**Background**
A builder of veterinary CT scanners needs a six-axis industrial robot arm that carries a flat X-ray detector round a standing, sedated horse. Between scans, the same arm handles heavier equipment in the room. Floors are hosed down, and staff work close by.

**Goals**
- Carry 150 kg, centred 300 mm in front of the tool flange.
- Reach 3.20 m from the vertical axis to the wrist centre.
- Turn at least 150° each way on its base. Swing the forearm through at least 220° at the elbow, to work low, overhead and folded back.
- Move at 80°/s or more in the three main axes and 100°/s or more in the wrist.
- Return to a taught pose within 0.2 mm.
- Hold its load when power fails. One person at the robot must be able to free any single axis.

**Constraints**
- Volume: 800 a year.
- Works cost: at most €40,000, without controller and detector.
- Floor area: at most 1.3 × 1.0 m, including whatever fixes the robot to the concrete.
- Mass: at most 2.0 t with floor fixing and detector, the limit of the site's hoist.
- Protection: IP67.
- Supply: 400 V and 2.8 kW on average, from a separate controller cabinet.
- Tool interface: ISO 9409-1-160-11-M12.
- Detector: cordless, 12 kg, 430 × 450 × 42 mm, with four M8 threads on a 330 × 370 mm rectangle in its back. Its face must look 115° away from the flange's outward axis.

**Design reasoning**

**What 150 kg at 3.2 m asks of the shoulder**

The payload weighs 1,472 N. Its centre lies 300 mm before the flange, and I place the flange 200 mm from the wrist centre, so it hangs on a 500 mm lever there. For the reach I stack 320 mm from axis 1 to the shoulder, 1,280 mm of lower arm, and a forearm of 1,592.5 mm that lies 200 mm above the elbow axis. With the lower arm leaning 85°, its limit, this gives 320 + 1,280 × sin 85° + √(1,592.5² + 200²) = 3,200 mm.

With the arm stretched out, the payload alone loads axis 2 with 1,472 × 3.38 = 5.0 kNm. With castings, motors and reducers I estimate about 12 kNm in that pose. A 35 Nm servo through a 235:1 cycloidal reducer gives 35 × 235 × 0.79 ≈ 6.5 kNm, so something must carry the other half.

A counterweight is simple. To give 7.9 kNm on a 0.7 m lever it needs 7,900 / (9.81 × 0.7) = 1,150 kg, which breaks the 2 t limit. Twice the motor and reducer would cost more and draw holding current all day. I choose a spring balancer: a rod pulls a piston against four nested coil springs as the arm leaves upright. The crank is 232 mm and the trunnions sit 684 mm from axis 2, so 85° of lean gives a 251 mm stroke. At 80 N/mm the pull grows from 15 to 35 kN. On its 225 mm lever it then gives 7.9 kNm. At part lean the springs give less, and axis 2 is left with about 6.0 kNm at worst, by estimate.

**A serial arm, not a parallel link**

A parallelogram would put motor 3 low down and lighten the arm. But its bars fall into line before the elbow has turned 180°, and the brief wants 220°. So motor and reducer 3 ride in the arm housing, and the elbow turns through 250°. The lower arm stands on one side of the frame and of the housing, so the forearm can fold past it.

Axis 3 carries the payload on 2.10 m, which is 3.1 kNm. With forearm and wrist I estimate 4,830 Nm, against a reducer rated at 5,000. That margin settles the wrist's material. Another 11 kg at 1.6 m uses up the 170 Nm, and an iron wrist body would weigh more than twice an aluminium one. So wrist body, covers and motor cap are A356, and the other large castings stay ductile iron.

**Six drives from three motor sizes**

Axis 1 hardly lifts anything; it accelerates. The payload's inertia is 150 × 3.7² = 2,050 kgm², and I estimate 4,200 in all. The 12.25 kNm peak reaches 100°/s in 1.745 × 4,200 / 12,250 = 0.6 s, before friction. The motor stands beside the axis and drives a hollow reducer, which leaves the centre free for the cables. The ratio is 37 × 113/20 = 209, so 100°/s needs 3,480 rpm of the motor's 3,600. The same motor serves axes 2 and 3 at 90°/s.

Axes 4 and 5 each see 1,472 × 0.5 = 736 Nm from the payload. Two more precision reducers would be the easy answer. The cost aim decides against them: case-hardened spur gears do the job, two stages at 88:1 and three at 171:1, rated at 1,170 and 1,150 Nm. I also leave the flanks unground after hardening and grind only the seats true to the teeth. The price is play. The last mesh of axis 5 has 0.12 mm on a 111 mm pitch radius, or 3.7 arcmin, and the stages before it bring this to 4.9. That is 0.3 mm at the flange when the load reverses. Axis 4 has 3.2 arcmin.

Axis 5's peak of 2,875 Nm passes from the tilt wheel into its housing through four Ø12 dowels on a 70 mm circle: 2,875 / (4 × 0.035) = 20.5 kN each, or 181 MPa in shear. The wheel's ground holes guide a last pass of the reamer in the housing's, so that all four share the load. Axis 6 is a compact 121:1 reducer rated at 600 Nm. It holds the full payload up to 0.4 m off the axis; the detector needs well under 100 Nm.

**Castings, plates and bars at 800 a year**

Base, frame, lower arm and arm housing are hollow shapes with machined seats on several sides. Welded boxes would need many seams, stress relief and the same machining. Sand casting suits 800 a year and gives cored ways for cables and cored rooms for oil. It asks for draft, rounded junctions and 3 mm of stock on machined faces. The lower arm has a nominal 11 mm wall. In the base, frame and arm housing, the main seats that share an axis are ground in line.

The tube ahead of the elbow is split into forearm and extender, which keeps each casting short enough to core and turn easily. Sixteen M12 screws on a 212 mm circle join them, and a dowel keeps the zero of axis 4.

Sheet and plate pieces are laser-cut, except the 50 mm floor plate, which is flame-cut and milled to 48 mm under the base. Eight M24 bolts on a 400 mm radius hold the base. Even 30 kNm of overturning puts only 30 / (8 × 0.4 / 2) = 19 kN on the worst one, whose proof load is 212 kN. Pins and shafts are turned. The detector's bracket is a weldment of aluminium tube and plate, with a 25° mitre that gives the 115° view.

**Cables through six joints**

The harness rises through an 86 mm bore in axis 1. It hangs loose for 870 mm between two clamps, so 170° of turn twists it by 195° a metre. It climbs inside the lower arm, loops behind the gear cover and runs through the hollow forearm. Motor 6's leads cross axis 5 as a spiral of two turns, which winds instead of twisting.

Gear cases, motors, balancer, wrist and board compartment are sealed. The ways through base, lower arm and forearm stay open and drain; only whole cable jackets, potted sockets and the earth wire lie there.

**When power fails**

Every motor has a spring-applied brake. Six guarded keys on the frame free one axis each, through two transistors in series, so one failed transistor can't drop the arm. In a power cut the mains can't feed them, so I order the cabinet with a 7 Ah battery behind their regulated 24 V supply. The largest brake takes 1.0 A, so a key can hold it open for up to 7 hours. A pin limits axis 1, and plastic dampers soften the stops of axes 2 and 3. They can't catch a loaded arm that falls with its brake lifted, so the arm is slung before anyone presses a key. That fails when someone is pinned and no sling is at hand, so, before the robot is released, the cabinet must short the windings of every motor whose drive is off: a freed axis then sinks slowly instead of falling. But a shorted motor brakes only up to a certain torque, and a load beyond that still falls. On axis 2 this torque must exceed 6,000 / 235 = 26 Nm. It and the speed with 150 kg have to be worked out from the windings' data, and tested. The arm still comes down with its full load, so a jack is kept by the robot: if someone is pinned beneath, it goes under the arm before the key is pressed, and then lifts it. One person can't hold a key and work a common jack 2 m away, so this one is a 20 kN hydraulic ram with extension tubes, and its hand pump stands by the keys on a 4 m hose. One metre out from axis 2, the 6.0 kNm asks 6 kN of it. A bare arm does the opposite: stretched out, it loads axis 2 with only 12 − 5.0 = 7.0 kNm against the springs' 7.9, so it must be strapped down before the key is pressed.

**Building and servicing it**

Reducer 1 and the base go onto the frame, and the unit drops onto two guide pins in the floor plate. Reducer and motor 2 follow, then the lower arm, screwed on from inside its hub. The arm housing is built on a bench and slid on whole. The extender follows, and the harness goes in while the front is open. The wrist comes next, then the balancer, closed under a press. Motor 5 comes out sideways under the cable cover, and the backup battery comes out through its own hatch.

**Check against the brief**

- Reach: met, 3,200 mm at the lower arm's full lean, with nothing to spare.
- Payload: not shown. Every axis is within its rating by calculation, but axis 3 has only 3% in hand and axis 2 about 8%. This rests on estimated masses, which must be worked out from the final castings. If axis 3 then exceeds 5,000 Nm, it needs a lighter forearm or a larger reducer. The result is to be tested.
- Travel: met, ±170° on the base (150° asked) and 250° at the elbow (220°). With the detector turned toward the forearm, the controller must keep axis 5 within 105°.
- Speed: met by motor speed and ratio, at least 90°/s in the main axes and 120°/s in the wrist.
- Return within 0.2 mm: missed wherever the load changes flanks, as axis 5's play alone gives 0.3 mm. So taught poses must be approached with the load on the same flank in axes 4 and 5; where gravity can't keep it there, the flanks must be ground. The rest is to be tested.
- Holding without power: a brake on every axis; holding torque, which must exceed 26 Nm at motor 2, to be specified and tested. Freeing a single axis: met for an arm that is slung or jacked first, and strapped down where the springs would lift it, after a full power cut too, as the cabinet's battery feeds the keys. Not met for a loaded arm with neither, which may fall until the shorting of the windings is worked out. The model doesn't have that shorting.
- Floor area: met, 1,130 × 900 mm of 1,300 × 1,000.
- Mass: met, 1,687 kg of 2,000 with plate and detector by my budget. If the castings come out heavy, it may reach about 1,800 kg, which the hoist still bears but axis 3 may not.
- IP67: to be tested on the sealed rooms. The open cable ways don't have it, and rely on cable jackets and potted sockets. Seals round moving cables would be costly, so I ask the buyer to settle this before the casting patterns are made: may these ways stay open if all that lies in them is itself proof to IP67?
- Supply: 400 V met. The 2.8 kW average is to be tested on the real duty, as fast lifts draw more for moments.
- Tool interface: met, eleven M12 threads and a Ø12 dowel on a 160 mm circle. Detector mounting: met, four M8 screws on 330 × 370 mm and a view at 90° + 25° = 115°.
- Cost: not costed; quotes must be set against the €40,000 before release. The spur gears, unground flanks, shared motors and sand castings serve it.
- Staff close by: not shown. Nothing in the model senses people, so a risk assessment by ISO 10218-2 must settle with the buyer how they are kept clear.

One cable compromise and one cable miss remain. Motor 2 draws 22 A at rated torque through 4 mm² cores in a bundle. I estimate 30 K of warming, which PTFE insulation bears. By estimate, motor 6's spiral is flexed as hard as on a 35 mm radius, where 42 is usual, so it needs a longer spiral or leads rated for 35 mm, and then a flex test for its life.

design.py (build123d, millimetres) builds the pieces and their assembly, and ends with product, the parts list, where each made piece names the folder of its shop programs. Its other words: bodies: what moves as one, the first standing still; joins: how the copies of a body hold; joints: a tree, each at 0 in the pose drawn; loops: pins that close a linkage; couples: gears, screws, belts and cables; springs: their two ends; order: each copy with the way it comes from, and how far; show: about six seconds of the product at work; stands: false if it is held, hung or bolted down; mounted: what a wall, door or bench holds; yearly: how many are made in a year; spec: the ratings, loads, sizes and flows of such a product; drives: what moves each axis; tools: tool points with their payload; harnesses: wires and cables with their ends, holds and runs, cut to length; tolerances: datums, sizes and fits that matter, by piece. Part 1 of 5:

FILE: design.py
"""Six-axis floor robot, 150 kg at 3.20 m, with a spring balancer, carrying a flat X-ray detector."""
import math
from collections import namedtuple
from functools import cache

from build123d import *
from build123d.topology import SkipClean


# Each link has x forward, y to the left and z up, with the lower arm upright and the forearm level.
# An "outline" is a belt round circles (u, v, r), anticlockwise; r < 0 is hollow. "Corners" are (u, v, radius).
# A "profile" is (r, along the axis, edge): edge > 0 is a radius, edge < 0 a chamfer.

# ---- axes
SHOULDER = (320, 780)  # axis 2, from axis 1 and the base's underside
LOWER_ARM = 1280
ELBOW_RISE = 200
FOREARM = 1592.5
FLANGE = 200
BASE_YAW = 20
POSE = (70, -15, 13, 70, 26, 18)
RANGES = ((-170, 170), (-65, 85), (-180, 70), (-300, 300), (-130, 130), (-360, 360))
SPEEDS = (100, 90, 90, 170, 120, 190)

# ---- shop standards
STOCK = 3  # on cast faces that are machined
SPOT_FACE, SPOT_DEPTH = {6: 11, 8: 15}, 1.5  # DIN 974-1 seats, cut through the cast skin under a screw's head
EDGE_BREAK = 0.3  # on cut edges that a hand meets
PITCH = {3: 0.5, 4: 0.7, 5: 0.8, 6: 1, 8: 1.25, 10: 1.5, 12: 1.75, 16: 2, 20: 1.5, 24: 3, 32: 1.5, 36: 3, 40: 1.5}  # M20 and all from M32 are fine
CLEAR = {3: 3.4, 4: 4.5, 5: 5.5, 6: 6.6, 8: 9, 10: 11, 12: 13.5, 16: 17.5}
HEAD = {3: 5.5, 4: 7, 5: 8.5, 6: 10, 8: 13, 10: 16, 12: 18, 16: 24, 24: 36}  # ISO 4762
SOCKET = {3: 2.5, 4: 3, 5: 4, 6: 5, 8: 6, 10: 8, 12: 10, 16: 14, 24: 19}
DRILL_POINT = 140
SHRINK_FIT = {25: 0.05, 48: 0.07}  # ground seats of the wheels: they carry the peak torque by friction (410 N m for 300, 1090 for 740), and the keys only clock them
PINION_FIT = {24: 0.04, 14: 0.024}  # ground shanks, chilled before they go into the bare rotor's shaft
PIN_FIT = 0.08  # turned pins and rings in bored seats
BEARING_FIT = 0.02  # m5 and m6 journals under turning inner rings
SEAT_FIT = 0.03  # N7 seats of outer rings, each against a shoulder
LIGHT_SEAT_FIT = 0.06  # P7 seats in aluminium, which grows more than the ring when warm
PILOT_PLAY = 0.2  # of milled seats that only centre a flange
SHIM = 1  # DIN 988; its thickness is picked at assembly, and sets a bearing pair's preload
CORD, GROOVE = 3, (4, 2.3)  # O-rings and their grooves, wide and deep: squeezed 23%, filled 77%
GASKET, REBATE = 3, 2  # closed-cell foam, squeezed 33% when metal meets metal
PORT_SINK = 23  # the cone that an oil plug's ring seals in
# Each axis has a gauge for its zero: on axes 1, 2 and 5 a pin goes through a reamed hole in each link, on 3, 4 and 6 a blade lies in a notch in each
ZERO_PINS, ZERO_BLADE = {1: 14, 2: 14, 5: 8}, 8


def polar(radius, angles, at=(0, 0)):
    return [(at[0] + radius * math.cos(math.radians(a)), at[1] + radius * math.sin(math.radians(a))) for a in angles]


def bolt_circle(pcd, count, at=(0, 0), first=None):
    return polar(pcd / 2, [360 * k / count + (180 / count if first is None else first) for k in range(count)], at)


def bolt_groups(pcd, groups, count, step, at=(0, 0), first=0):
    return polar(pcd / 2, [first + 360 * g / groups + step * (k - (count - 1) / 2) for g in range(groups) for k in range(count)], at)


def grid(du, dv, at=(0, 0)):
    return [(at[0] + i * du / 2, at[1] + j * dv / 2) for i, j in ((1, 1), (-1, 1), (-1, -1), (1, -1))]


# ---- servo motors with brake and resolver
Motor = namedtuple("Motor", "square corner length flange spigot pcd screw shaft reach bore socket_at socket_gap")
LARGE = Motor(180, 42, 280, 18, 130, 215, 12, 40, 32, 24, 245, 40)  # axes 1 to 3
MEDIUM = Motor(130, 38, 270, 13, 100, 145, 8, 28, 97, 14, 240, 34)  # axis 4
SMALL = Motor(104, 30, 190, 13, 80, 120, 8, 24, 28, 14, 50, 21)  # axes 5 and 6
SPIGOT_DEPTH = 5
SHAFT_HOLE = 50  # in the web behind the seat of motors 2 and 3
SOCKET_HEIGHT = 6
LID_SOCKETS = [(-22, 17), (-22, -17)]  # motor 5 is ordered with sockets on its lid, motor 6 with leads from its side

# ---- cycloidal reducers, measured from the case's mounting face toward the output
Reducer = namedtuple("Reducer", "flange thick body front output face spigot back screw case_holes out_screw out_holes bore ratio")
TURN_GEAR = Reducer(456, 32, 390, 115, 330, 130, 380, 22, 12, bolt_circle(416, 16), 16, bolt_circle(270, 12, first=0), 114, 37)
SHOULDER_GEAR = Reducer(420, 35, 356, 80, 300, 92, 350, 60, 12, bolt_circle(390, 24), 16, bolt_groups(230, 6, 3, 15), 50, 235)
ELBOW_GEAR = Reducer(330, 45, 272, 62, 230, 72, 270, 45, 12, bolt_circle(302, 24), 12, bolt_circle(184, 20), 50, 219)
HAND_GEAR = Reducer(182, 20, 146, 42, 120, 50, 140, 28, 8, bolt_circle(164, 12), 10, bolt_circle(76, 8), 26, 121)
PILOT = 5  # depth of the recess that centres an output flange

# ---- spur stages: module, pinion teeth, wheel teeth, profile shift of the pinion, pressure angle, play of the mesh
# At rated torque the flanks of the last stages bear 1060 and 1100 MPa. Nothing is set: the bored seats fix the centres.
# The flanks stay as hardened, and the seats are ground true to them. A wheel 0.1 out of round takes 0.05 off the mean play, a wrist 15 K colder 0.02
# and the seats' places 0.02, which leaves 0.03. That makes 3.2 arcmin at axis 4 and 4.9 at axis 5, where ground flanks would give under 2
Stage = namedtuple("Stage", "module pinion wheel shift pressure play")
TURN_STAGE = Stage(3, 20, 113, 0, 20, 0.1)
FIRST_4, LAST_4 = Stage(1.5, 13, 119, 0.4, 20, 0.08), Stage(2.5, 12, 116, 0.3, 25, 0.12)
FIRST_5, MIDDLE_5, LAST_5 = FIRST_4._replace(wheel=99), Stage(2, 18, 104, 0.2, 25, 0.12), Stage(3, 19, 74, 0.2, 25, 0.12)


def centres(stage):
    return stage.module * (stage.pinion + stage.wheel) / 2


# ---- bearings, seals and keys: bore, outside, width
LAY_BEARING = (20, 47, 15.25)  # 30204
ARM_BEARING, NOSE_BEARING = (150, 210, 38), (160, 220, 38)  # 32930 and 32932: the front cone passes free over the rear seat
TILT_BEARING = (90, 125, 18)  # 71918
EYE_BEARING = (40, 80, 23)  # 22208
PINION_BEARING = (15, 23, 16)  # NK 15/16 in the gear cover: it carries the far end of motor 4's pinion
TUBE_SEAL, ARM_SEAL, TILT_SEAL, EYE_SEAL = (100, 120, 12), (190, 220, 15), (90, 110, 8), (50, 68, 8)
TRUNNION_SEAL = (100, 125, 12)  # the tilt bearing on the cable side is greased for life between this and its tilt seal
ROD_BUSH, ROD_WIPER = (60, 65, 40), (60, 70, 7)
PIVOT_BUSH, PIVOT_FLANGE = (50, 55, 22), (65, 2.5)
KEY = (8, 7, 18)  # DIN 6885 A
KEY_SEAT = 4
SHIMS = {"Layshaft": (37, 47), "Forearm": (150, 180), "Tilt": (90, 110)}
DRIVE_PIN = (8, 24)  # ISO 8752
TILT_DOWEL, TILT_DOWEL_GRIP = (12, 40), 16  # ISO 8735: these four alone bear axis 5's peak torque, at 180 MPa in shear
CRADLE_DOWEL, CRADLE_DOWEL_POSITION = (16, 40), 0.025  # ISO 8734; both are round, as both carry load
DOWEL_SLIP = 0.03  # of the oversize reamer for the bracket, which slides onto them
JOINT_DOWEL = (12, 28)  # ISO 2338
COVER_DOWEL, COVER_DOWEL_GRIP = (8, 24), 14  # ISO 2338; each gear cover sits on one of these and on a diamond pin of the same size
DOWEL_POSITION = 0.04  # the zone that each of their holes lies in
NIPPLE = (8, 6)  # thread of the grease nipples, DIN 3405, and its length
GLAND_SIZES = {20: (24, 26, 13), 32: (36, 31, 25), 40: (46, 38, 32)}  # thread: across flats, height, and diameter of the insert

# ---- floor plate and base
PLATE_STOCK, PLATE = 50, 48  # as rolled, and at the base's seat
PLATE_SEAT = (1240, 750)  # milled from end to end, flat within 0.2, and left bare under the base
PLATE_MIDDLE = (-95, 0)
PLATE_CORNERS = [(*p, 20) for p in grid(1130, 900, PLATE_MIDDLE)]
ANCHORS = [(x, y) for x in (-590, -260, 70, 400) for y in (-405, 405)]
FOOT_BOLTS = bolt_groups(800, 4, 2, 15, first=45)
FOOT_HOLES = bolt_groups(890, 4, 2, 7, first=45)
GUIDE_HOLES = bolt_circle(800, 4)  # one in each foot; a round and a flattened pin stand in two opposite ones
GUIDE_PIN = (25, 25, 12, 18)  # DIN 6321: diameter and length of head and shank
FOOT = 40
FOOT_LOW = [(270, 70, 10), (377, 205, 30), (377, 292, 30), (305, 360, 30), (200, 360, 30), (75, 270, 10)]
FOOT_HIGH = [(270, 85, 8), (322, 165, 16), (300, 245, 26), (250, 292, 26), (160, 316, 16), (88, 268, 8)]
FOOT_POCKET = [(354, -86, 30), (540, -112, 30), (540, 112, 30), (354, 86, 30)]
DECK = 150  # the face that carries reducer 1
COLLAR = 243
BASE_OUTSIDE = [(0, -STOCK), (338, -STOCK), (334, 106, 14), (300, 126, 20), (231, 186, 10), (229, COLLAR), (0, COLLAR)]
BASE_HOLLOW = [(0, -10), (322, -10), (318, 94, 12), (290, 112, 20), (250, 146, 8), (234, 124, 10), (0, 124)]
BASE_WELL = [(0, 100), (52, 100), (52, DECK + PILOT), (219, DECK + PILOT, 8), (221, COLLAR + 5), (0, COLLAR + 5)]
DECK_UNDER = 127
TEETH = [side * a for side in (1, -1) for a in range(30, 150, 15)]  # seats of the optional stop blocks
TOOTH_TOP = 190
TUNNEL = (-400, 160, 200)  # rear end, half width, top
BOX_END, BOX_FRONT, BOX_SHEET = -600, -365, 3
BOX_HEIGHTS = (4, TUNNEL[2] - 0.5)
BOX_SCREWS = [(-380, 45), (-380, 160)]
BOX_LID = [(-627, -130, 8), (-590, -170, 8), (-322, -170, 8), (-322, 170, 8), (-590, 170, 8), (-627, 130, 8)]
BOX_LID_SCREWS = grid(40, 296, (-362, 0))
INLETS, INLET_HOLE = {"signal": (-112, 60), "user": (112, 60)}, 24  # y and z
POWER_INLET, POWER_CUTOUT, POWER_BACK = (0, 60), (112, 35), 45  # a heavy-duty connector of size 24 B, and the depth of its potted back
POWER_SCREWS = grid(130, 32, POWER_INLET)
BASE_PLUG = (250, 45, 139)
COLLAR_PLUG = (238, BASE_PLUG[1], 212)  # to look for oil under reducer 1's seal
SUMP = (220, 7)  # under reducer 1, across and deep; it drains to the plug
WELL_DRAINS, WELL_DRAIN = polar(188, (90, 270)), 12  # let what runs in under the frame out of the well round reducer 1
EARTH_POINT = (-147, 120)  # on the tunnel's rear face

# ---- frame
FRAME_FOOT = DECK + TURN_GEAR.face
FRAME_FLOOR, TUBE_SEAT = 372, 375
FRAME_DISC = [(0, FRAME_FOOT - STOCK), (266, FRAME_FOOT - STOCK), (266, 330, 12), (232, FRAME_FLOOR, 16), (0, FRAME_FLOOR)]
GEAR_ROOM = [(0, 270), (186, 270), (186, 318, -4), (216, 322, -6), (208, 358, 12), (80, 358), (76, 354), (47, 354), (46, 363), (0, 363)]
TURN_MOTOR_ANGLE = 135
TURN_MOTOR = polar(centres(TURN_STAGE), [TURN_MOTOR_ANGLE])[0]
TURN_MOTOR_FACE = 392
CHEEK_RIGHT, CHEEK_LEFT = -20, 98
CHEEK = [(*SHOULDER, 214), (138, 370, 30), (262, 345, 30), (520, 390, -190)]
DISH = [(*SHOULDER, 202), (120, 620, 22), (330, 440, 40)]
DISH_HOLLOW = [(*SHOULDER, 176), (150, 640, 20), (335, 480, 25)]
DISH_PLUGS, DISH_PLUG_FACE = [*polar(146, (90, 200), SHOULDER), (350, 634)], 96  # fill and level, then the drain
RIM_PLUG = (10, 312)
FILL_PLUG, FILL_PLUG_FACE = (5, 185), 384  # of axis 1
CRESCENT_POCKET = [(232, 556, 10), (232, 392, 10), (288, 392, 10), (338, 542, 10)]
CRESCENT = [(72, 846, 8), (72, 640, 60), (215, 520, 40), (215, 350, 8), (290, 350, 8), (345, 500, 80), (520, 590, 20), (545, 640, 8), (320, 770, 8)]
TOP_LUG = [(305, 970, 6), (450, 925, 6), (430, 1019, 14), (333, 1019, 14)]  # level on top, to stand on while the foot is milled
TOP_LUG_HOLE = (393, 1000)  # for the zero pin of axis 2
ZERO_1, ZERO_1_FACE = polar(243, [-45])[0], 378  # over one of the base's teeth
CRESCENT_PAD, CRESCENT_PAD_HOLES, CRESCENT_PAD_FACE = [(73, 826, 5), (116, 806, 5), (128, 896, 5), (73, 874, 5)], [(92, 836), (92, 864)], 48
BAY = [(72, 372, 16), (195, 372, 40), (328, 418, 20), (328, 530, 60), (288, 664, 20), (98, 668, 22), (70, 525, 60)]  # board compartment
BAY_FACE, BAY_FLOOR = 260, 110
BAY_SCREWS = [(90, 381), (319, 428), (278, 653), (109, 657), (79, 525)]
GUSSET = [(-96, 362, 6), (90, 362, 6), (90, 645, 10), (-22, 565, 30)]
GUSSET_BOSSES = [(40, 408), (-42, 405), (36, 568)]
GUSSET_PAD, GUSSET_PAD_FACE = [(36, 508), (36, 526)], 255
BUTTONS = [(142, 430 + 20 * k) for k in range(6)]
GUARD_AT, GUARD_SCREWS = (137, 480), [(126, 430), (126, 480), (126, 530)]
BATTERY_AT = (258, 478)
BATTERY_SCREWS = polar(30, (0, 180), BATTERY_AT)
BAY_LID, BOARD, STANDOFF = 4, 1.6, 10
MEASURING_BOARD, BRAKE_BOARD = ((150, 80), (194, 590)), ((70, 136), (147, 480))  # size and middle
BAY_INLET, GLAND_FACE = (178, 470), 64  # the cable gland in the compartment's rear wall
CLINCH = 5.4  # holes of the lid's blind standoffs and nuts, so that no thread leads in
BATTERY, BATTERY_WINDOW = (30, 36, 15), (36, 42)
BAY_VENT = (144, 607)
STOP_PIN_AT = (290, 0)
STOP_SHANK, STOP_NECK = 32, (29, 25, 35)  # the neck takes the set screw
STOP_PIN = [(0, -72), (20, -72, -2), (20, 0, -1), (STOP_SHANK / 2 - 0.03, 0), (STOP_SHANK / 2 - 0.03, 50, -1), (0, 50)]
STOP_SCREW = (0, FRAME_FOOT + 30)
CRADLE_ARCH = [(76, 730, 6), (0, 730, 6), (0, 545, 90), (-105, 428, 110), (-290, 428, 110), (-374, 525, 60), (-374, 576, 6), (-415, 576, 6),
               (-415, 440, 50), (-270, 350, 60), (-40, 350, 6), (-40, 414, 20), (76, 500, 130)]
# The balancer's pull twists the cradle, so it is a closed box: its core has only two round prints, one downward and one into the rim's groove
CRADLE_HOLLOW = [(-92, 408, 12), (-130, 402, 60), (-290, 402, 120), (-352, 474, 12), (-384, 462, 12), (-264, 376, 40), (-215, 376, 30), (-180, 356, 30), (-78, 352, 20)]
CRADLE_PRINT = (-290, -345)
CRADLE_RIBS = range(174, 229, 18)  # across the groove
CRADLE_CORES = {183: 42, 201: 55, 219: 48}  # angle and length of the cores that rise between the ribs; the middle one is the print
CRADLE_FACE = -412
CRADLE_SCREWS = [(-347, 548), (-297, 548), (-332, 495), (-282, 495)]
CRADLE_DOWELS = [(-322, 556), (-307, 485)]  # they carry the balancer's pull
REAR_SHELF = [(-150, 40, 10), (-318, 34, 12), (-330, -250, 20), (-120, -215, 10)]
REAR_SHELF_FOOT = [(-150, 36, 10), (-268, 30, 12), (-215, -170, 20), (-120, -190, 10)]
TUBE_LAND = TUBE_SEAL[0] - 0.04
CABLE_TUBE = [(43, -250, 3), (TUBE_LAND / 2, -250, -2), (TUBE_LAND / 2, 0), (65, 0), (65, 8, -1), (43, 8, 7)]
TUBE_SCREWS = bolt_circle(117, 3, first=75)
TUBE_GROOVE = (95.2, -13, -9)

# ---- balancer: x along its axis, from the trunnions
TRUNNION = (-349, 638)
BALANCER_Y = -194
CRANK = 232
SPAN = math.dist(TRUNNION, SHOULDER)
EYE = tuple(CRANK * (t - s) / SPAN for t, s in zip(TRUNNION, SHOULDER))  # on the lower arm
# outside, wire, active coils, free length, hand. Together 80 N/mm: 15 kN with the arm upright, 35 kN at full stroke
SPRINGS = {"outer": (308, 24, 5.25, 675, "right"), "middle": (250, 20, 6.75, 695, "left"), "inner": (200, 17, 8.25, 660, "right"), "core": (156, 15, 10, 580, "left")}
SPRING_BAR = "52CrMoV4 EN 10089, peeled, 1600 MPa"
SPRING_STEP = 4  # from seat to seat: each spring stands on a spigot of the piston and in a pocket of the housing
CAN_REAR, CAN_SEAT, CAN_NOSE, CAN_BOSS = -165, 326, 368, 191
CAN_POCKETS = [(outside / 2 + play, CAN_SEAT + SPRING_STEP * (k - mouth), edge) for k, (outside, *_) in enumerate(SPRINGS.values()) for play, mouth, edge in ((2.3, 1, 0), (2, 0, 2))]
CAN_FLOOR = CAN_POCKETS[-1][1]
CAN_OUTSIDE = [(0, CAN_REAR), (168, CAN_REAR), (168, 342, 22), (100, 348, 12), (88, CAN_NOSE + STOCK), (0, CAN_NOSE + STOCK)]
CAN_INSIDE = [(0, CAN_REAR - 10), (159, CAN_REAR - 10), (159, CAN_SEAT - SPRING_STEP, 2), *CAN_POCKETS, (37, CAN_FLOOR), (37, CAN_NOSE + 10), (0, CAN_NOSE + 10)]
LOBES = (-10, 110, 230)
LID_CORNERS = [(*polar(r, [lobe + a])[0], edge) for lobe in LOBES for r, a, edge in ((200, -25, 24), (201, 0, 170), (200, 25, 24), (183, 60, 220))]
LID_SCREWS = bolt_groups(360, 3, 3, 20, first=LOBES[0])
LID = 12
CAP = [(58, 0), (102, 0), (102, 5, -1), (72, 5, 3), (52, 34, 14), (0, 34), (0, 29), (44, 29)]
CAP_SCREWS = bolt_circle(180, 4, first=40)
GUIDE_FACE = 18
WIPER_SEAT = GUIDE_FACE - ROD_WIPER[2]
# The can is closed: the rod's stroke changes its 30 litres of air by 2%, which the wiper's inner lip holds.
GUIDE = [(ROD_BUSH[1] / 2, -160, -1), (39.98, -160, -2), (39.98, 0), (76, 0), (76, GUIDE_FACE, -2), (ROD_WIPER[1] / 2, GUIDE_FACE, -1), (ROD_WIPER[1] / 2, WIPER_SEAT), (ROD_BUSH[1] / 2, WIPER_SEAT, -1)]
GUIDE_SCREWS = bolt_circle(122, 4)
ROD_FRONT, ROD_SHOULDER, ROD_END = -60, -580, -645  # from the eye's centre; with the arm upright the piston's cast back stays 7.9 off the lid
ROD_LAND = ROD_BUSH[0] - 0.06
ROD = [(0, ROD_END), (18, ROD_END, -2.5), (18, ROD_SHOULDER - 28), (15.5, ROD_SHOULDER - 28), (15.5, ROD_SHOULDER - 20), (19.98, ROD_SHOULDER - 20), (19.98, ROD_SHOULDER),
       (ROD_LAND / 2, ROD_SHOULDER, -1.5), (ROD_LAND / 2, ROD_FRONT, -1.5), (0, ROD_FRONT)]
PISTON_SEAT, PISTON_HUB, PISTON_BORE = -len(SPRINGS) * SPRING_STEP, 26, 40
PISTON_SPIGOTS = [(outside / 2 - wire - play, PISTON_SEAT + SPRING_STEP * (k + top), edge) for k, (outside, wire, *_) in enumerate(SPRINGS.values()) for play, top, edge in ((2, 0, 2), (2.3, 1, 0))]
PISTON = [(0, -PISTON_HUB - STOCK), (155, -PISTON_HUB - STOCK), (154.5, PISTON_SEAT), *PISTON_SPIGOTS, (40, 0, 2), (39, STOCK), (0, STOCK)]
PISTON_VENTS = bolt_circle(100, 6)
EYE_RADIUS, EYE_WIDTH, EYE_STUD = 52, 44, 50
FORK = (-146, -170, -218, -242)  # faces of the lower arm's two ears
FORK_SPOT = 61
EYE_PIN_SCREWS = bolt_circle(58, 4)
EYE_WASHER = (13.5, 44, 4)  # ISO 7094, over the pin's inner end
PIVOT_SEAT = 54
PIVOT_PIN = (PIVOT_SEAT + 0.04, PIVOT_BUSH[0] - 0.06)  # in the ear and in the bush
PIVOT_HEAD, PIVOT_SCREWS, PIVOT_JACKS = 7, polar(36, (0, 180)), polar(36, (90, 270))
EAR_LEFT, BRACKET_OUT = 62, -450

# ---- lower arm, from axis 2
ARM_FULL = [(0, 0, 176), (-170, 330, 402), (0, LOWER_ARM, 157), (-1130, 900, -1000), (-405, 330, -300)]
ARM_INNER = [(0, 0, 168), (-190, 330, 402), (0, LOWER_ARM, 148), (-660, 860, -600), (-352, 370, -300)]
ARM_OUTER = [(0, 0, 166), (-222, 330, 402), (0, LOWER_ARM, 140), (-410, 860, -400), (-288, 400, -300)]
ARM_PARTING = -235
ARM_LEVELS = [(-90, 5.2, ARM_INNER, 0), (-130, 3.9, ARM_FULL, -3), (ARM_PARTING, 0, ARM_FULL, 0), (-272, 1.7, ARM_FULL, -2), (-346, 2, ARM_OUTER, 0)]  # y, lean, outline, grow
ARM_GATE = (0, ARM_PARTING, -178)  # the pad where the runner is cut off
ARM_EDGES = {0: 8, 1: 14, 3: 20, 4: 14}  # radius at each level
ARM_WALL = 11
ARM_CROWN = [(-390, 1080, 0), (-378, 1300, 400), (-335, 1445, 0), (-335, 1480, 0), (-430, 1480, 0), (-430, 1080, 0)]
ARM_FACE = CHEEK_RIGHT - SHOULDER_GEAR.face
ELBOW_MOUNT = -185
ELBOW_FACE = ELBOW_MOUNT - ELBOW_GEAR.face
RECESS, RECESS_FLOOR = 222, -262
HUBS = [((0, 0), 146, -140), ((0, LOWER_ARM), 120, -282)]  # centre, radius and floor of each hub's hollow
HUB_SEATS = (255, 210)  # spot faces for the screws
ARM_WINDOWS = [(20, 832), (36, 595)]
ARM_BOSSES = grid(140, 148, (38, 595))
ARM_PADS = [((120, 748), (120, 762)), ((25, 555), (60, 555)), ((20, 1030), (60, 1030))]
ARM_POCKETS = [(25, -25), (-27, -27)]  # from each screw of the two cable clamps to the spare thread in its pocket
ARM_DIMPLE = (-5, 182)
HUB_LUGS = polar(141, (10, 190))
ZERO_2, ZERO_2_FACE = tuple(t - s for t, s in zip(TOP_LUG_HOLE, SHOULDER)), -56
ARM_TOOLING = [(140, 330), (70, 950)]  # holes that it is clamped by
DAMPER = (56, 60, 22)
SHOULDER_DAMPERS = [(-7, -1), (33, 1)]  # angle of the striking face from the arm's axis, and the way that it looks
DAMPER_RADIUS, DAMPER_Y = 256, -82
ELBOW_DAMPERS, ELBOW_DAMPER_FACE = (-34, 34), RECESS_FLOOR + 28
DAMPER_FOOT = 7  # under the screw's head, round a steel sleeve

# ---- arm housing: on axis 4, above axis 3
CASE_LEAN = -1
LAY_4, MOTOR_4 = (polar(r, [CASE_LEAN])[0] for r in (centres(LAST_4), centres(LAST_4) + centres(FIRST_4)))
PEAR = [(0, 0, 178), *[(*p, 55) for p in polar(278, [CASE_LEAN - 12, CASE_LEAN + 12])]]
CASE_FRONT, CASE_FLOOR, CASE_JOINT, COVER_FACE = -128, -148, -205, -282
RIM = 25
HOUSING_NOSE = 247
HOUSING_TUBE = [(0, -140), (134, -140), (128, 170, 30), (142, 190, 8), (142, HOUSING_NOSE + STOCK), (0, HOUSING_NOSE + STOCK)]
REAR_BEARING, FRONT_BEARING = -178, 228  # the outer faces of the forearm's two bearings
ELBOW = (0, -ELBOW_RISE)
ELBOW_PLUG = (0, -ELBOW_RISE - 118)
ELBOW_MOTOR_FACE = -88
BARREL = [(0, ELBOW_MOUNT - STOCK), (166, ELBOW_MOUNT - STOCK), (164, -122, 14), (140, ELBOW_MOTOR_FACE + STOCK, 6), (0, ELBOW_MOTOR_FACE + STOCK)]
ELBOW_TOOLING = polar(151, (210, 330), ELBOW)  # holes that it is clamped by
# The stop lug of axis 3 meets a damper flat, 3.5 degrees past each end of the range; the peak torque bends it with 105 MPa
STRIKER_ANGLE, STRIKER_END, STRIKER_WEB = 35, -230, 42
STRIKER, STRIKER_FOOT = ([(*polar(r, [STRIKER_ANGLE + a], ELBOW)[0], edge) for r, a in ((inner, -near), (outer, -far), (outer, far), (inner, near))]
                         for inner, near, outer, far, edge in ((176, 8, 218, 10, 5), (130, 32, 226, 12, 10)))
LAY_4_ENDS = (-160, -254)  # shoulders of the layshaft
WHEEL_4_FACE = (6, 48)  # behind the forearm's rear face
COVER_SEAL = -252
COVER_PLUG = (255, 38)
COVER_BOSSES = [(8, 118), (-18, 118), (-70, 88), (-62, -96), (104, -8)]
MOUTH = [(45, -12, -1), (54.92, -12, -1), (54.92, 0), (87, 0), (87, 17, 14), (45, 17, 16)]
WHEEL_4_SCREWS, WHEEL_4_PINS = bolt_circle(126, 10), bolt_circle(126, 2, first=0)
LAMP_BRACKET_SCREWS = [(112, -98), (148, -92)]
LAMP_BRACKET = [(100, -83, 6), (100, -125, 10), (116, -140, 10), (116, -232, 6), (160, -232, 6), (160, -80, 6)]
LAMP_AT, LAMP_SCREWS = (138, -152), [(138, -130)]
LAMP_FACE, LAMP_FOOT = COVER_FACE - 6, 4

# ---- forearm and extender
ARM_JOINT, EXTENDER = 655, 410
JOINT_SCREWS = bolt_groups(212, 4, 4, 11, first=45)
JOINT_DOWEL_AT = (0, 106)  # keeps the zero of axis 4 when a joint is opened
JOINT_FLANGE, JOINT_RADIUS, JOINT_PILOT = 25, 120, 170
EXTENDER_COLLAR, FLANGE_BREAK = 44, 0.5  # length of the tapped rear flange, and the chamfer behind each flange
HATCH = [(345, 0, 50), (435, 0, 50)]
HATCH_FACE = 100
HATCH_SCREWS = [(305, 0), (475, 0)]
FOREARM_PAD, FOREARM_PAD_FACE = [(556, 0), (580, 0)], 97  # two threads on each side for a hose holder
HOLDER_HOLES, HOLDER_ANGLES = 22, (-20, 20, 160, 200)  # threads for hose holders, so far before the extender's and the wrist's rear face
EXTENDER_DRAINS = (EXTENDER - 8, range(15, 360, 90))  # let out what comes in at the open cable mouth
BULKHEAD, BULKHEAD_GROOVE = 12, (JOINT_PILOT - 4.8, 4, 8)  # shuts the wrist off from the forearm's bore
BULKHEAD_PORTS = {"motors": ((8, -48), 32), "tool": ((14, 52), 20), "vent": ((-45, 0), 20)}

# ---- wrist, from the wrist centre
NECK = ARM_JOINT + EXTENDER - FOREARM
LAY_5B = -centres(LAST_5)
LAY_5A = LAY_5B - centres(MIDDLE_5)
MOTOR_5 = LAY_5A - centres(FIRST_5)
GAP, THROAT = 103, -222
GEAR_CHEEK = [(0, 0, 143), (-110, -457, 600), (-365, 0, 95), (-110, 457, 600)]
CABLE_CHEEK = [(0, 0, 108), (-130, -486, 600), (-365, 0, 86), (-130, 486, 600)]
CHEEK_FLOOR, GEAR_JOINT, GEAR_TOP, CABLE_JOINT, CABLE_TOP = 133, -165, -212, 158, 190
LAY_5_ENDS = (-CHEEK_FLOOR, -190)
WRIST_ROWS = [(-490, 117, 117, 112), (-385, 128, 94, 36), (-200, 128, 110, 16)]  # x, half width, half height, corner
CHEEK_POCKET = GAP + 13  # floor of the gear cheek between its bosses
THROAT_HOLES = grid(60, 120)  # it is clamped by them, then they are blanked off
CHEEK_NOSES = (GEAR_CHEEK[0][2], CABLE_CHEEK[0][2])  # the noses carry feet: cast on to stand on while the neck is milled, then milled off
CHEEK_FOOT = 21
SEAL_BOSS = CHEEK_FLOOR + 2 + TRUNNION_SEAL[2]  # face of the bearing boss in the cable cheek
COVER_GASKET = 1
SCOOP = (70, 22, 152)  # the hollows over and under the throat: radius, slope, and height of the axis at the throat
ZERO_5 = (99, 0)  # through the cable cheek's rim, under the cover
TILT_FACE, TILT_REAR, TILT_NOSE, MOTOR_6_FACE = 101, -70, 162, 50
WHEEL_5_FACE, TRUNNION_END = (34, 64), SEAL_BOSS + 2 - TILT_FACE  # from the tilt housing's sides
LOOP_POST, LOOP_SPACER, LOOP_HEADING = (43, 0), 12, -60  # on the trunnion: the clip of motor 6's leads
P_CLIP = (11, 12, 2, 12.5)  # bore, width, band with its lining, and screw to bore
TILT_SCREWS, TILT_PINS = bolt_groups(70, 4, 2, 34, first=45), bolt_circle(70, 4, first=0)
HAND_PLUG, HAND_PLUG_FACE = (86, 0), 99.5  # oil of axis 6
TILT_PILOT = 54
HAND_MOUNT = 120
TILT_OUTSIDE = [(0, TILT_REAR - STOCK), (90, TILT_REAR - STOCK), (90, 55, 30), (100, 85, 20), (100, TILT_NOSE + STOCK), (0, TILT_NOSE + STOCK)]
MOTOR_CAP_SCREWS, MOTOR_CAP_FLANGE = bolt_circle(163, 4, first=0), 14
TOOL_HOLES = bolt_circle(160, 12, first=90)  # ISO 9409-1-160-11-M12: the first is the dowel's
TOOL_SCREWS = TOOL_HOLES[1::2]
DISC_SEAT = HAND_MOUNT + HAND_GEAR.face
DISC = [(0, DISC_SEAT), (60, DISC_SEAT), (60, DISC_SEAT - PILOT, -1), (96, DISC_SEAT - PILOT, -1), (96, 176), (100, 176, -1), (100, FLANGE, -1), (50, FLANGE, -1), (50, FLANGE - 8), (0, FLANGE - 8)]

# ---- detector and its bracket
TOOL_FLANGE = 16
TOOL_TUBE, TOOL_WALL, TOOL_REACH, MITRE = 130, 5, 500, 25
TOOL_PLATE = 12
TOOL_PLATE_CORNERS = [(-105, -95, 5), (105, -95, 5), (180, -20, 5), (180, 255, 5), (-180, 255, 5), (-180, -20, 5)]
BACK_PLATE = (10, 255, 380, 400)  # middle, level, length, height
DETECTOR = (430, 450, 42)
DETECTOR_SCREWS = grid(330, 370)

# ---- cable clamps: bore of each size, and where they stand
CLAMP = {"main": 27, "arm": 25, "elbow": 24, "hose": 18, "wrist": 15, "cheek": 11, "lead": 9}
BASE_CLAMP, BASE_CLAMP_FACE = (-420, 0), 17
SILL, SILL_DRAIN = (64, 290, 6, (BASE_CLAMP[0] + 16, 0)), (90, 5)  # it carries that clamp; y and height of the groove under it
TURN_CLAMP, TURN_CLAMP_FACE = (8, 540), 76
FRAME_CLAMP, FRAME_CLAMP_ANGLE, FRAME_CLAMP_FACE = (105, -170), -70, 490
ARM_CLAMPS, ARM_CLAMP_SPAN, CLAMP_FOOT = [(76, 245), (40, 1075)], 80, 8
ARM_CLAMP_SEATS = [(-330, -347), (-359, -376)]  # y of the face inside and of the pockets outside
TOP_CLAMP, TOP_CLAMP_FACE = (205, -10), 150
REAR_CLAMP = (135, -200)
FRONT_CLAMP, FRONT_CLAMP_SEATS = (310, 0), (-72, -96)  # a hand's depth inside the extender's front mouth; the hose's clamp lies opposite
FRONT_CLAMP_HEADS = FRONT_CLAMP_SEATS[1] + SPOT_DEPTH
CHEEK_CLAMP, CHEEK_CLAMP_FACE = (-150, -66), GAP + 14
HAND_PLUGS = {"power": (-265, 133, -60), "signal": (-265, 133, -36)}  # where motor 6's leads are plugged in, under the cable cover
WRIST_SOCKET, LEAD_CLAMP = (-130, 45), (-255, 45)  # for the tool's supply and data
HOSE_PIN, HOSE_PIN_SEAT = (-47, -22), 11  # the tool cable's hose is tied to it; its hole starts on a spot face in the mouth's flare


# ======== sketches and features

MACHINING = []  # the machined features of the pieces built so far, for their programs


def xyz(axis, level, u, v):
    return Vector({"X": (level, u, v), "Y": (u, level, v), "Z": (u, v, level)}[axis])


class Side(namedtuple("Side", "looks level")):
    """A face square to an axis: the way that it looks ("+Y") and where it lies."""

    @property
    def normal(self):
        return xyz(self.looks[1], 1 if self.looks[0] == "+" else -1, 0, 0)

    def point(self, at, out=0):
        return xyz(self.looks[1], self.level, *at) + self.normal * out

    def place(self, at=(0, 0), out=0, turn=0):
        """A place on the face: z looks out of it, and x lies at the angle turn."""
        return Plane(self.point(at, out), xyz(self.looks[1], 0, *polar(1, [turn])[0]), self.normal).location


def grown(outline, by):
    return [(u, v, r + by) for u, v, r in outline]


def belt(outline):
    """Each circle's arc of an outline: centre, radius, first angle and sweep in degrees."""
    ways = [math.degrees(math.atan2(b[1] - a[1], b[0] - a[0]) - math.acos((a[2] - b[2]) / math.dist(a[:2], b[:2])))
            for a, b in zip(outline, outline[1:] + outline[:1])]
    return [(c[:2], c[2], ways[k - 1], (ways[k] - ways[k - 1]) % (360 if c[2] > 0 else -360)) for k, c in enumerate(outline)]


def rounded(corners):
    """The outline of a polygon whose corners are (u, v, radius)."""
    circles = []
    for a, b, c in zip(corners[-1:] + corners, corners, corners[1:] + corners[:1]):
        back, on = ((Vector(p[:2]) - Vector(b[:2])).normalized() for p in (a, c))
        centre = Vector(b[:2]) + (back + on) * (b[2] / abs(on.cross(back).Z))
        circles.append((centre.X, centre.Y, math.copysign(b[2], on.cross(back).Z)))
    return circles


def oblong(du, dv, radius, at=(0, 0), turn=0):
    spots = [Vector(p).rotate(Axis.Z, turn) for p in grid(du - 2 * radius, dv - 2 * radius)]
    return [(at[0] + p.X, at[1] + p.Y, radius) for p in spots]


def closed(runs):
    """A face inside runs of one point (a corner), two (a line) or three (an arc), joined by lines."""
    edges = []
    for run, then in zip(runs, runs[1:] + runs[:1]):
        if len(run) > 1:
            edges.append(Edge.make_three_point_arc(*run) if len(run) == 3 else Edge.make_line(*run))
        if (run[-1] - then[0]).length > 1e-6:
            edges.append(Edge.make_line(run[-1], then[0]))
    return Face(Wire(edges))


def sketch(axis, level, outline):
    return closed([[xyz(axis, level, *p) for p in polar(r, [first, first + sweep / 2, first + sweep], at)] for at, r, first, sweep in belt(outline)])


def broken(profile):
    """The corners of a profile, each with its radius or chamfer, as runs of points."""
    runs = []
    for a, b, c in zip(profile[-1:] + profile, profile, profile[1:] + profile[:1]):
        corner, edge = Vector(b[:2]), b[2] if len(b) > 2 else 0
        back, on = ((Vector(p[:2]) - corner).normalized() for p in (a, c))
        half = math.radians(back.get_angle(on)) / 2
        leg = edge / math.tan(half) if edge > 0 else -edge
        middle = [corner + (back + on).normalized() * (edge / math.sin(half) - edge)] if edge > 0 else []
        runs.append([corner + back * leg, *middle, corner + on * leg] if edge else [corner])
    return runs


def shape(axis, level, corners):
    return closed([[xyz(axis, level, p.X, p.Y) for p in run] for run in broken(corners)])


def section(profile, axis="Z", at=(0, 0)):
    """Half the section of a round piece, to revolve."""
    return closed([[xyz(axis, p.Y, at[0] + p.X, at[1]) for p in run] for run in broken(profile)])


def turned(profile, axis="Z", at=(0, 0)):
    return Solid.revolve(section(profile, axis, at), 360, Axis(xyz(axis, 0, *at), xyz(axis, 1, 0, 0)))


def sleeve(bore, outside, start, end, edge=0):
    return [(bore / 2, start, edge * bool(bore)), (outside / 2, start, edge), (outside / 2, end, edge), (bore / 2, end, edge * bool(bore))]


def boss(axis, at, d, root, top, edge=3, draft=3):
    """A cast boss, d across at its top."""
    return turned([(0, root), (d / 2 + abs(top - root) * math.tan(math.radians(draft)), root), (d / 2, top, edge), (0, top)], axis, at)


def slab(axis, outline, *levels, edge=(0, 0)):
    """A loft through levels along an axis, its two ends rounded. A level is a number, (number, grow) or (number, another outline)."""
    levels = [level if isinstance(level, tuple) else (level, 0) for level in levels]
    solid = Solid.make_loft([sketch(axis, w, o if isinstance(o, list) else grown(outline, o)).outer_wire() for w, o in levels], ruled=True)
    for (w, _), radius in zip((levels[0], levels[-1]), edge):
        if radius:
            solid = solid.fillet(radius, [e for e in solid.edges() if all(abs(getattr(e @ t, axis) - w) < 1e-4 for t in (0, 0.5))])
    return solid


def spaced(outline, inset, count, first=0.0):
    """Points at even steps along the rim of an outline."""
    rim = sketch("Z", 0, grown(outline, -inset)).outer_wire()
    return [tuple(rim @ ((k + first) / count))[:2] for k in range(count)]


def cut(*solids):
    """Takes the solids out of the part that is being built, all at once."""
    builder = BuildPart._get_context(log=False)
    with SkipClean():
        builder.part = Part(builder.part.cut(*solids).solids())


def blend(radius):
    """Fillets the seams that the last feature left on a casting."""
    builder = BuildPart._get_context(log=False)
    builder.part = Part([builder.solid().fillet(radius, builder.edges(Select.NEW))])


def faced(side, *outlines, over=STOCK + 1, rim=0):
    """Mills the outlines down to the side's level; rim: only a band so wide has metal under it."""
    MACHINING.extend(dict(kind="face", side=side, outline=o, over=over, rim=rim) for o in outlines)
    cut(*[Solid.extrude(sketch(side.looks[1], side.level, o), side.normal * over) for o in outlines])


def bored(side, points, d, depth=0, over=0, cored=0, lead=0, in_line=False):
    """Round seats and spot faces, from over the side's level to a depth; cored: the diameter that is open already; in_line: ground with the others on its axis."""
    MACHINING.append(dict(kind="bore", side=side, points=points, d=d, depth=depth, over=over, cored=cored, lead=lead, in_line=in_line))
    mouth = [(d / 2, -lead), (d / 2 + lead, 0)] if lead else [(d / 2, over)]
    tool = turned([(0, -depth), (d / 2, -depth), *mouth, (0, mouth[-1][1])])
    cut(*[side.place(p) * tool for p in points])


def drilled(places, d, depth, tap=0, thread=0, ream=False, point=DRILL_POINT, sink=0):
    """Holes that go in along -z of each place, with the drill's point."""
    MACHINING.append(dict(kind="hole", places=places, d=d, depth=depth, tap=tap, thread=thread, ream=ream, sink=sink))
    mouth = [(d / 2, -thread), (tap / 2, -thread), (tap / 2, 0.5)] if tap else [(d / 2, 0.5)]
    if sink:
        mouth[-1:] = [(tap / 2, (tap - sink) / 2), (sink / 2 + 0.5, 0.5)]
    tool = turned([(0, -depth - d / 2 / math.tan(math.radians(point / 2))), (d / 2, -depth), *mouth, (0, 0.5)])
    cut(*[place * tool for place in places])


def tapped(places, size, thread, sink=0):
    drilled(places, round(size - PITCH[size], 1), thread + 3 * PITCH[size], size, thread, sink=sink)


def pinned(side, points):
    drilled(on(side, points), DRIVE_PIN[0], DRIVE_PIN[1] / 2 + 2)


def on(side, points, out=0):
    return [side.place(p, out) for p in points]


def radial(x, radius, angles):
    """Places on a round face about the x axis."""
    return [Rot(a, 0, 0) * Side("+Y", radius).place((x, 0)) for a in angles]


def motor_holes(motor, at=(0, 0), turn=0):
    return bolt_circle(motor.pcd, 4, at, 45 + turn)


def motor_seat(motor, side, at, turn=0, cored=0, thread=None, in_line=False):
    """The flange face, spigot seat and four threads for a motor."""
    faced(side, oblong(motor.square + 6, motor.square + 6, 20.5, at, turn))
    bored(side, [at], motor.spigot, SPIGOT_DEPTH + 1, cored=cored, lead=1, in_line=in_line)
    tapped(on(side, motor_holes(motor, at, turn)), motor.screw, thread or 1.75 * motor.screw)


def clamp_holes(size, at, turn=0):
    """The two screws of a cable clamp whose bore lies at the angle turn."""
    return polar(CLAMP[size] / 2 + 9, [turn + 90, turn - 90], at)


def foot_holes(at, turn=0):
    """The two screws of a cable clamp that stands on a foot."""
    return polar(ARM_CLAMP_SPAN / 2, [turn + 180, turn], at)


def notched(floor, at, deep):
    """A zero notch, whose round end lies at the point; it runs on toward +u."""
    faced(floor, [(*at, ZERO_BLADE / 2), (at[0] + 12, at[1], ZERO_BLADE / 2)], over=deep)


def teeth(stage, count, shift, level):
    """The outline of an involute gear, with a tooth on +x."""
    module = stage.module
    pitch, pressure = module * count / 2, math.radians(stage.pressure)
    base, root, tip = pitch * math.cos(pressure), pitch + module * (shift - 1.25), pitch + module * (shift + 1)

    def half(r):
        roll = math.acos(min(base / r, 1))
        return math.degrees((math.pi / 2 + 2 * shift * math.tan(pressure) - stage.play / 2 / module) / count + math.tan(pressure) - pressure - math.tan(roll) + roll)

    def point(r, angle):
        return Vector(*polar(r, [angle])[0], level)

    radii = [root + (tip - root) * k / 4 for k in range(5)]
    flanks = [radii[:3], radii[2:]] if count < 30 else [radii[::2]]
    runs = []
    for middle in (360 * k / count for k in range(count)):
        runs += [[point(r, middle - half(r)) for r in flank] for flank in flanks]
        runs += [[point(r, middle + half(r)) for r in flank[::-1]] for flank in flanks[::-1]]
    return closed(runs)


def tip_radius(stage, wheel):
    return stage.module * (stage.wheel / 2 + 1 - stage.shift if wheel else stage.pinion / 2 + 1 + stage.shift)


def hobbed(stage, wheel, start, end):
    """Cuts the teeth of a stage's wheel or pinion into its blank."""
    count, shift = (stage.wheel, -stage.shift) if wheel else (stage.pinion, stage.shift)
    MACHINING.append(dict(kind="teeth", stage=stage, count=count, shift=shift, start=start, end=end))
    ring = Wire.make_circle(tip_radius(stage, wheel) + 2, Plane.XY.offset(start))
    cut(Solid.extrude(Face(ring, [teeth(stage, count, shift, start).outer_wire()]), (0, 0, end - start)))


def lathed(profile, axis="Z"):
    """Revolves a profile that is turned all over."""
    MACHINING.append(dict(kind="profile", profile=profile, axis=axis))
    revolve(section(profile, axis), getattr(Axis, axis))


def grooved(root, start, end):
    MACHINING.append(dict(kind="groove", root=root, start=start, end=end))
    revolve(section(sleeve(root, root + 20, start, end)), Axis.Z, mode=Mode.SUBTRACT)


# ======== castings

COVER_SCREWS = spaced(PEAR, 11, 14, 0.2)
COVER_DOWELS = spaced(PEAR, 17, 14, 0.7)[1::5][:2]
GEAR_DOWELS = [(-148, 129), (51, -120)]
GEAR_PLUGS = [(-200, 50), (-200, -50)]
GEAR_COVER_HOLES = [(-88, 36), (-88, -36)]
GEAR_SCREWS = [(x, s * z) for s in (1, -1) for x, z in [*polar(131, (10, 28, 44, 58, 76)), (-20, 131), (-70, 131), *polar(588, (91, 96.5, 101), (-110, -457)), (-278, 105), (-330, 94), *polar(83, (104, 130, 152, 171), (-365, 0))]]
CABLE_SCREWS = spaced(CABLE_CHEEK, 9, 10, 0.3)
BAY_OPENING = grown(rounded([(u, v, max(r, 36)) for u, v, r in BAY]), -24)
HATCH_OPENING = oblong(*BATTERY_WINDOW, 4, BATTERY_AT)
GASKET_SEAT = 7  # width of the rebate round each opening


def base_casting():
    with BuildPart() as base:
        revolve(section(BASE_OUTSIDE), Axis.Z)
        foot = slab("Z", rounded(FOOT_LOW), -STOCK, (FOOT - 2, -1.5), (104, rounded(FOOT_HIGH)), edge=(0, 5))
        add([foot, foot.mirror(Plane.XZ), foot.mirror(Plane.YZ), foot.rotate(Axis.Z, 180)])
        blend(10)
        pocket = slab("Z", rounded(FOOT_POCKET), FOOT + STOCK, (130, 9), edge=(8, 0))
        cut(*[pocket.rotate(Axis.Z, a) for a in (45, 135, 225, 315)])
        tooth = slab("Z", oblong(110, 42, 7, (265, 0)), 108, (TOOTH_TOP, oblong(78, 32, 6, (249, 0))), edge=(0, 3))
        add([tooth.rotate(Axis.Z, a) for a in TEETH])
        end, half, top = TUNNEL
        add([slab("Z", oblong(60, 2 * half, 6, (end + 30, 0)), -STOCK, top + STOCK), slab("Z", oblong(216, 2 * half + 2, 6, (end + 152, 0)), (-STOCK, 5), top + STOCK)])
        add(slab("Z", oblong(100, 58, 8, (-262, 0)), 190, (COLLAR - 1, -1.5), edge=(0, 4)))  # fixed stop of axis 1
        x, y, z = BASE_PLUG
        add(slab("Z", oblong(60, 60, 8, (x - 26, y)), (110, 2), 188, edge=(0, 4)))
        add(slab("Z", oblong(30, 40, 5, (COLLAR_PLUG[0] - 15, y)), (180, oblong(30, 44, 5, (COLLAR_PLUG[0] - 15, y))), COLLAR - 9, edge=(0, 4)))
        cut(turned(BASE_HOLLOW).cut(slab("Z", oblong(142, 124, 24, (x + 43, y)), 30, 200, edge=(8, 0))), turned(BASE_WELL))
        cut(slab("Z", oblong(140, 90, 14, (x + 70, y)), 48, (200, oblong(140, 98, 14, (x + 70, y))), edge=(8, 0)))  # notch for the oil drain
        cut(slab("X", oblong(2 * half - 48, 2 * (top - 22), 14), end - 5, -252, edge=(0, 10)))
        add(slab("Z", oblong(*SILL), -STOCK, BASE_CLAMP_FACE))
    return base.part

def make_base():
    with BuildPart() as base:
        add(base_casting())
        sole, deck, under = Side("-Z", 0), Side("+Z", DECK + PILOT), Side("-Z", DECK_UNDER)
        faced(sole, oblong(840, 740, 60, (-30, 0)), rim=250)
        faced(Side("-Z", SILL_DRAIN[1]), oblong(SILL[0] + 30, 24, 11, (SILL[3][0], SILL_DRAIN[0])), over=SILL_DRAIN[1] + 0.5)
        bored(under, [(0, 0)], 420, over=STOCK + 1, cored=100)
        bored(deck, [(0, 0)], TURN_GEAR.output, PILOT, cored=100, lead=1, in_line=True)
        bored(Side("+Z", DECK), [(0, 0)], *SUMP, cored=100)
        bored(Side("+Z", DECK - SUMP[1]), [(0, 0)], TUBE_SEAL[1], TUBE_SEAL[2], cored=100, lead=1, in_line=True)
        bored(Side("+Z", FOOT), FOOT_BOLTS, 52, over=STOCK + 1)
        bored(sole, FOOT_BOLTS, 28, FOOT + 1)
        bored(sole, GUIDE_HOLES, GUIDE_PIN[0], FOOT + STOCK + 1, lead=1)
        faced(Side("+Z", TUNNEL[2]), oblong(110, 370, 12, (-372, 0)))
        drilled(on(under, TURN_GEAR.out_holes), CLEAR[16], DECK - DECK_UNDER + 1)
        drilled(on(under, WELL_DRAINS), WELL_DRAIN, DECK + PILOT - DECK_UNDER + 1)
        drilled(on(Side("+Z", FOOT + STOCK), FOOT_HOLES), CLEAR[6], FOOT + STOCK + 1)
        tapped(on(Side("+Z", TOOTH_TOP), polar(266, TEETH)), 12, 20)
        drilled(on(Side("+Z", TOOTH_TOP), [ZERO_1]), ZERO_PINS[1], 20, ream=True, point=118)
        tapped(on(Side("+Z", TUNNEL[2]), BOX_LID_SCREWS) + on(Side("+Y", TUNNEL[1]), BOX_SCREWS) + on(Side("-Y", -TUNNEL[1]), BOX_SCREWS), 6, 13)
        tapped(on(sole, clamp_holes("main", BASE_CLAMP)), 6, BASE_CLAMP_FACE + 2)
        tapped(on(Side("-X", TUNNEL[0]), [EARTH_POINT]), 6, 13)
        x, y, z = BASE_PLUG
        tapped(on(Side("+X", x), [(y, z)]), 20, 17, PORT_SINK)
        drilled(on(Side("+X", x - 22), [(y, z)]), 12, 138)
        tapped(on(Side("+X", COLLAR_PLUG[0]), [COLLAR_PLUG[1:]]), 20, 28, PORT_SINK)
    return base.part


@cache
def frame_casting():
    with BuildPart() as frame:
        revolve(section(FRAME_DISC), Axis.Z)
        add(slab("Z", oblong(200, 200, 30, TURN_MOTOR, TURN_MOTOR_ANGLE), (325, -24), 362, (TURN_MOTOR_FACE + STOCK, -1)))
        add(slab("Y", CHEEK, CHEEK_RIGHT - STOCK, (52, -2), edge=(0, 10)))
        blend(10)
        add(slab("Y", DISH, 30, (126, -5), edge=(0, 9)))
        blend(3)
        cut(slab("Y", DISH_HOLLOW, (80, -5), 140, edge=(10, 0)))
        add(slab("Y", oblong(204, 204, 34, SHOULDER), (60, 12), CHEEK_LEFT + STOCK, edge=(0, 4)))
        blend(10)
        add(slab("Y", rounded(CRESCENT), -102, 20, edge=(5, 5)).cut(turned(sleeve(0, 436, -110, CHEEK_RIGHT - STOCK), "Y", SHOULDER)))
        add(slab("Y", rounded(TOP_LUG), -16, 42, edge=(4, 4)))
        blend(6)
        add(boss("Z", STOP_PIN_AT, 58, FRAME_FOOT - STOCK, 410, 20, 1))
        # board compartment and the gussets behind it
        add(slab("Y", rounded(BAY), (40, 3), BAY_FACE + STOCK))
        add(slab("X", rounded([(40, 350, 8), (225, 350, 8), (246, 610, 30), (120, 880, 12), (40, 880, 8)]), 112, 138, edge=(7, 7)))
        add(slab("Y", rounded(GUSSET), 230, 250, edge=(5, 5)))
        add(slab("Z", rounded([(-98, 150, 8), (200, 100, 8), (190, 215, 20), (80, 252, 30), (-98, 252, 8)]), (318, -7), 378, edge=(0, 4)))
        add([boss("Y", p, 32, 240, 257) for p in GUSSET_BOSSES] + [boss("Y", RIM_PLUG, 44, 230, 272)])
        blend(6)
        add([boss("Y", p, 40, 74, DISH_PLUG_FACE) for p in DISH_PLUGS])
        blend(6)
        # cradle of the balancer
        add(slab("Z", rounded(REAR_SHELF), (292, rounded(REAR_SHELF_FOOT)), 358, 392, edge=(0, 6)))
        blend(3)
        arch = slab("X", rounded(CRADLE_ARCH), -440, -200) & slab("Y", [(*TRUNNION, 72), (-278, 400, 54)], -430, EAR_LEFT + 2, edge=(0, 10))
        add(arch)
        blend(3)
        add(boss("Y", TRUNNION, 100, 40, EAR_LEFT + STOCK + 1))
        add(boss("Y", TRUNNION, 96, 40, -STOCK, -2))
        add([boss("Z", (0, 0), 150, 360, TUBE_SEAT + STOCK, 0), slab("Z", oblong(30, 66, 8, FRAME_CLAMP, FRAME_CLAMP_ANGLE), (350, 3), FRAME_CLAMP_FACE, edge=(0, 3))])
        blend(6)
        add(slab("X", oblong(70, 34, 8, TURN_CLAMP), TURN_CLAMP_FACE, (122, 2), edge=(2, 0)))
        add([boss("X", BAY_INLET, 62, 76, GLAND_FACE, -2), boss("Z", FILL_PLUG, 40, 370, FILL_PLUG_FACE, -2), boss("Z", ZERO_1, 30, 325, ZERO_1_FACE, -2)])
        add([slab("Y", rounded(CRESCENT_PAD), 0, CRESCENT_PAD_FACE, edge=(3, 3)), slab("Y", [(*p, 10) for p in GUSSET_PAD], (245, 1), GUSSET_PAD_FACE, edge=(0, 2))])
        # cored rooms
        cut(turned(GEAR_ROOM), boss("Z", TURN_MOTOR, 76, 400, 320))
        cut(turned([(0, -30), (171, -30), (171, 16, -3), (192, 18, -5), (186, 48, 10), (160, 66, 12), (100, 66), (84, 76), (0, 76)], "Y", SHOULDER), boss("Y", SHOULDER, 116, 110, CHEEK_LEFT - 12, -2))
        cut(slab("Y", BAY_OPENING, (BAY_FLOOR, 12), (BAY_FACE - 34, 12), BAY_FACE - 22, BAY_FACE + 10, edge=(8, 0)))
        cut(slab("Y", rounded([(124, 390, 14), (195, 390, 30), (292, 426, 14), (322, 490, 30), (390, 572, 10), (250, 572, 150), (124, 680, 10)]), -8, 66, edge=(6, 6)))
        cut(slab("Y", rounded([(130, 396, 14), (195, 396, 30), (290, 440, 14), (300, 560, 14), (130, 600, 14)]), 50, BAY_FLOOR + 20))
        cut(slab("Y", rounded(CRESCENT_POCKET), -110, -26, edge=(0, 4)))
        cut(slab("Y", rounded([(180, 390, 14), (275, 390, 14), (322, 490, 30), (180, 490, 14)]), -8, 36, edge=(6, 6)))
        cut(slab("X", rounded(CRADLE_HOLLOW), -400, -200) & slab("Y", [(*TRUNNION, 44), (-278, 400, 26), (-266, 372, 19)], -430, 0))
        cut(*[(Plane((242, 0, 330), z_dir=(1, 0, 1)).location * boss("Z", (0, 0), 20, 0, length, -3, 0)).rotate(Axis.Z, angle) for angle, length in CRADLE_CORES.items()])
        cut(boss("Z", CRADLE_PRINT, 28, 280, 444, -3), slab("Y", [(-324, 555, 24), (-310, 510, 24)], -60, 20, edge=(0, 10)))
        # the groove that lightens the rim stops short of the stop pin, the rim plug, the zero pin and motor 1's pinion
        walls = [oblong(110, 90, 10, STOP_PIN_AT), oblong(56, 80, 10, (RIM_PLUG[0], 245)), oblong(80, 36, 10, ZERO_1, -45), oblong(140, 100, 10, TURN_MOTOR, TURN_MOTOR_ANGLE)]
        walls += [oblong(80, 32, 10, p, angle) for p, angle in zip(polar(243, CRADLE_RIBS), CRADLE_RIBS)]
        cut(*turned([(231, 270), (254, 270), (253, 326, 8), (232, 350, 3)]).cut(*[slab("Z", wall, 260, 380) for wall in walls]).solids())
    return frame.part
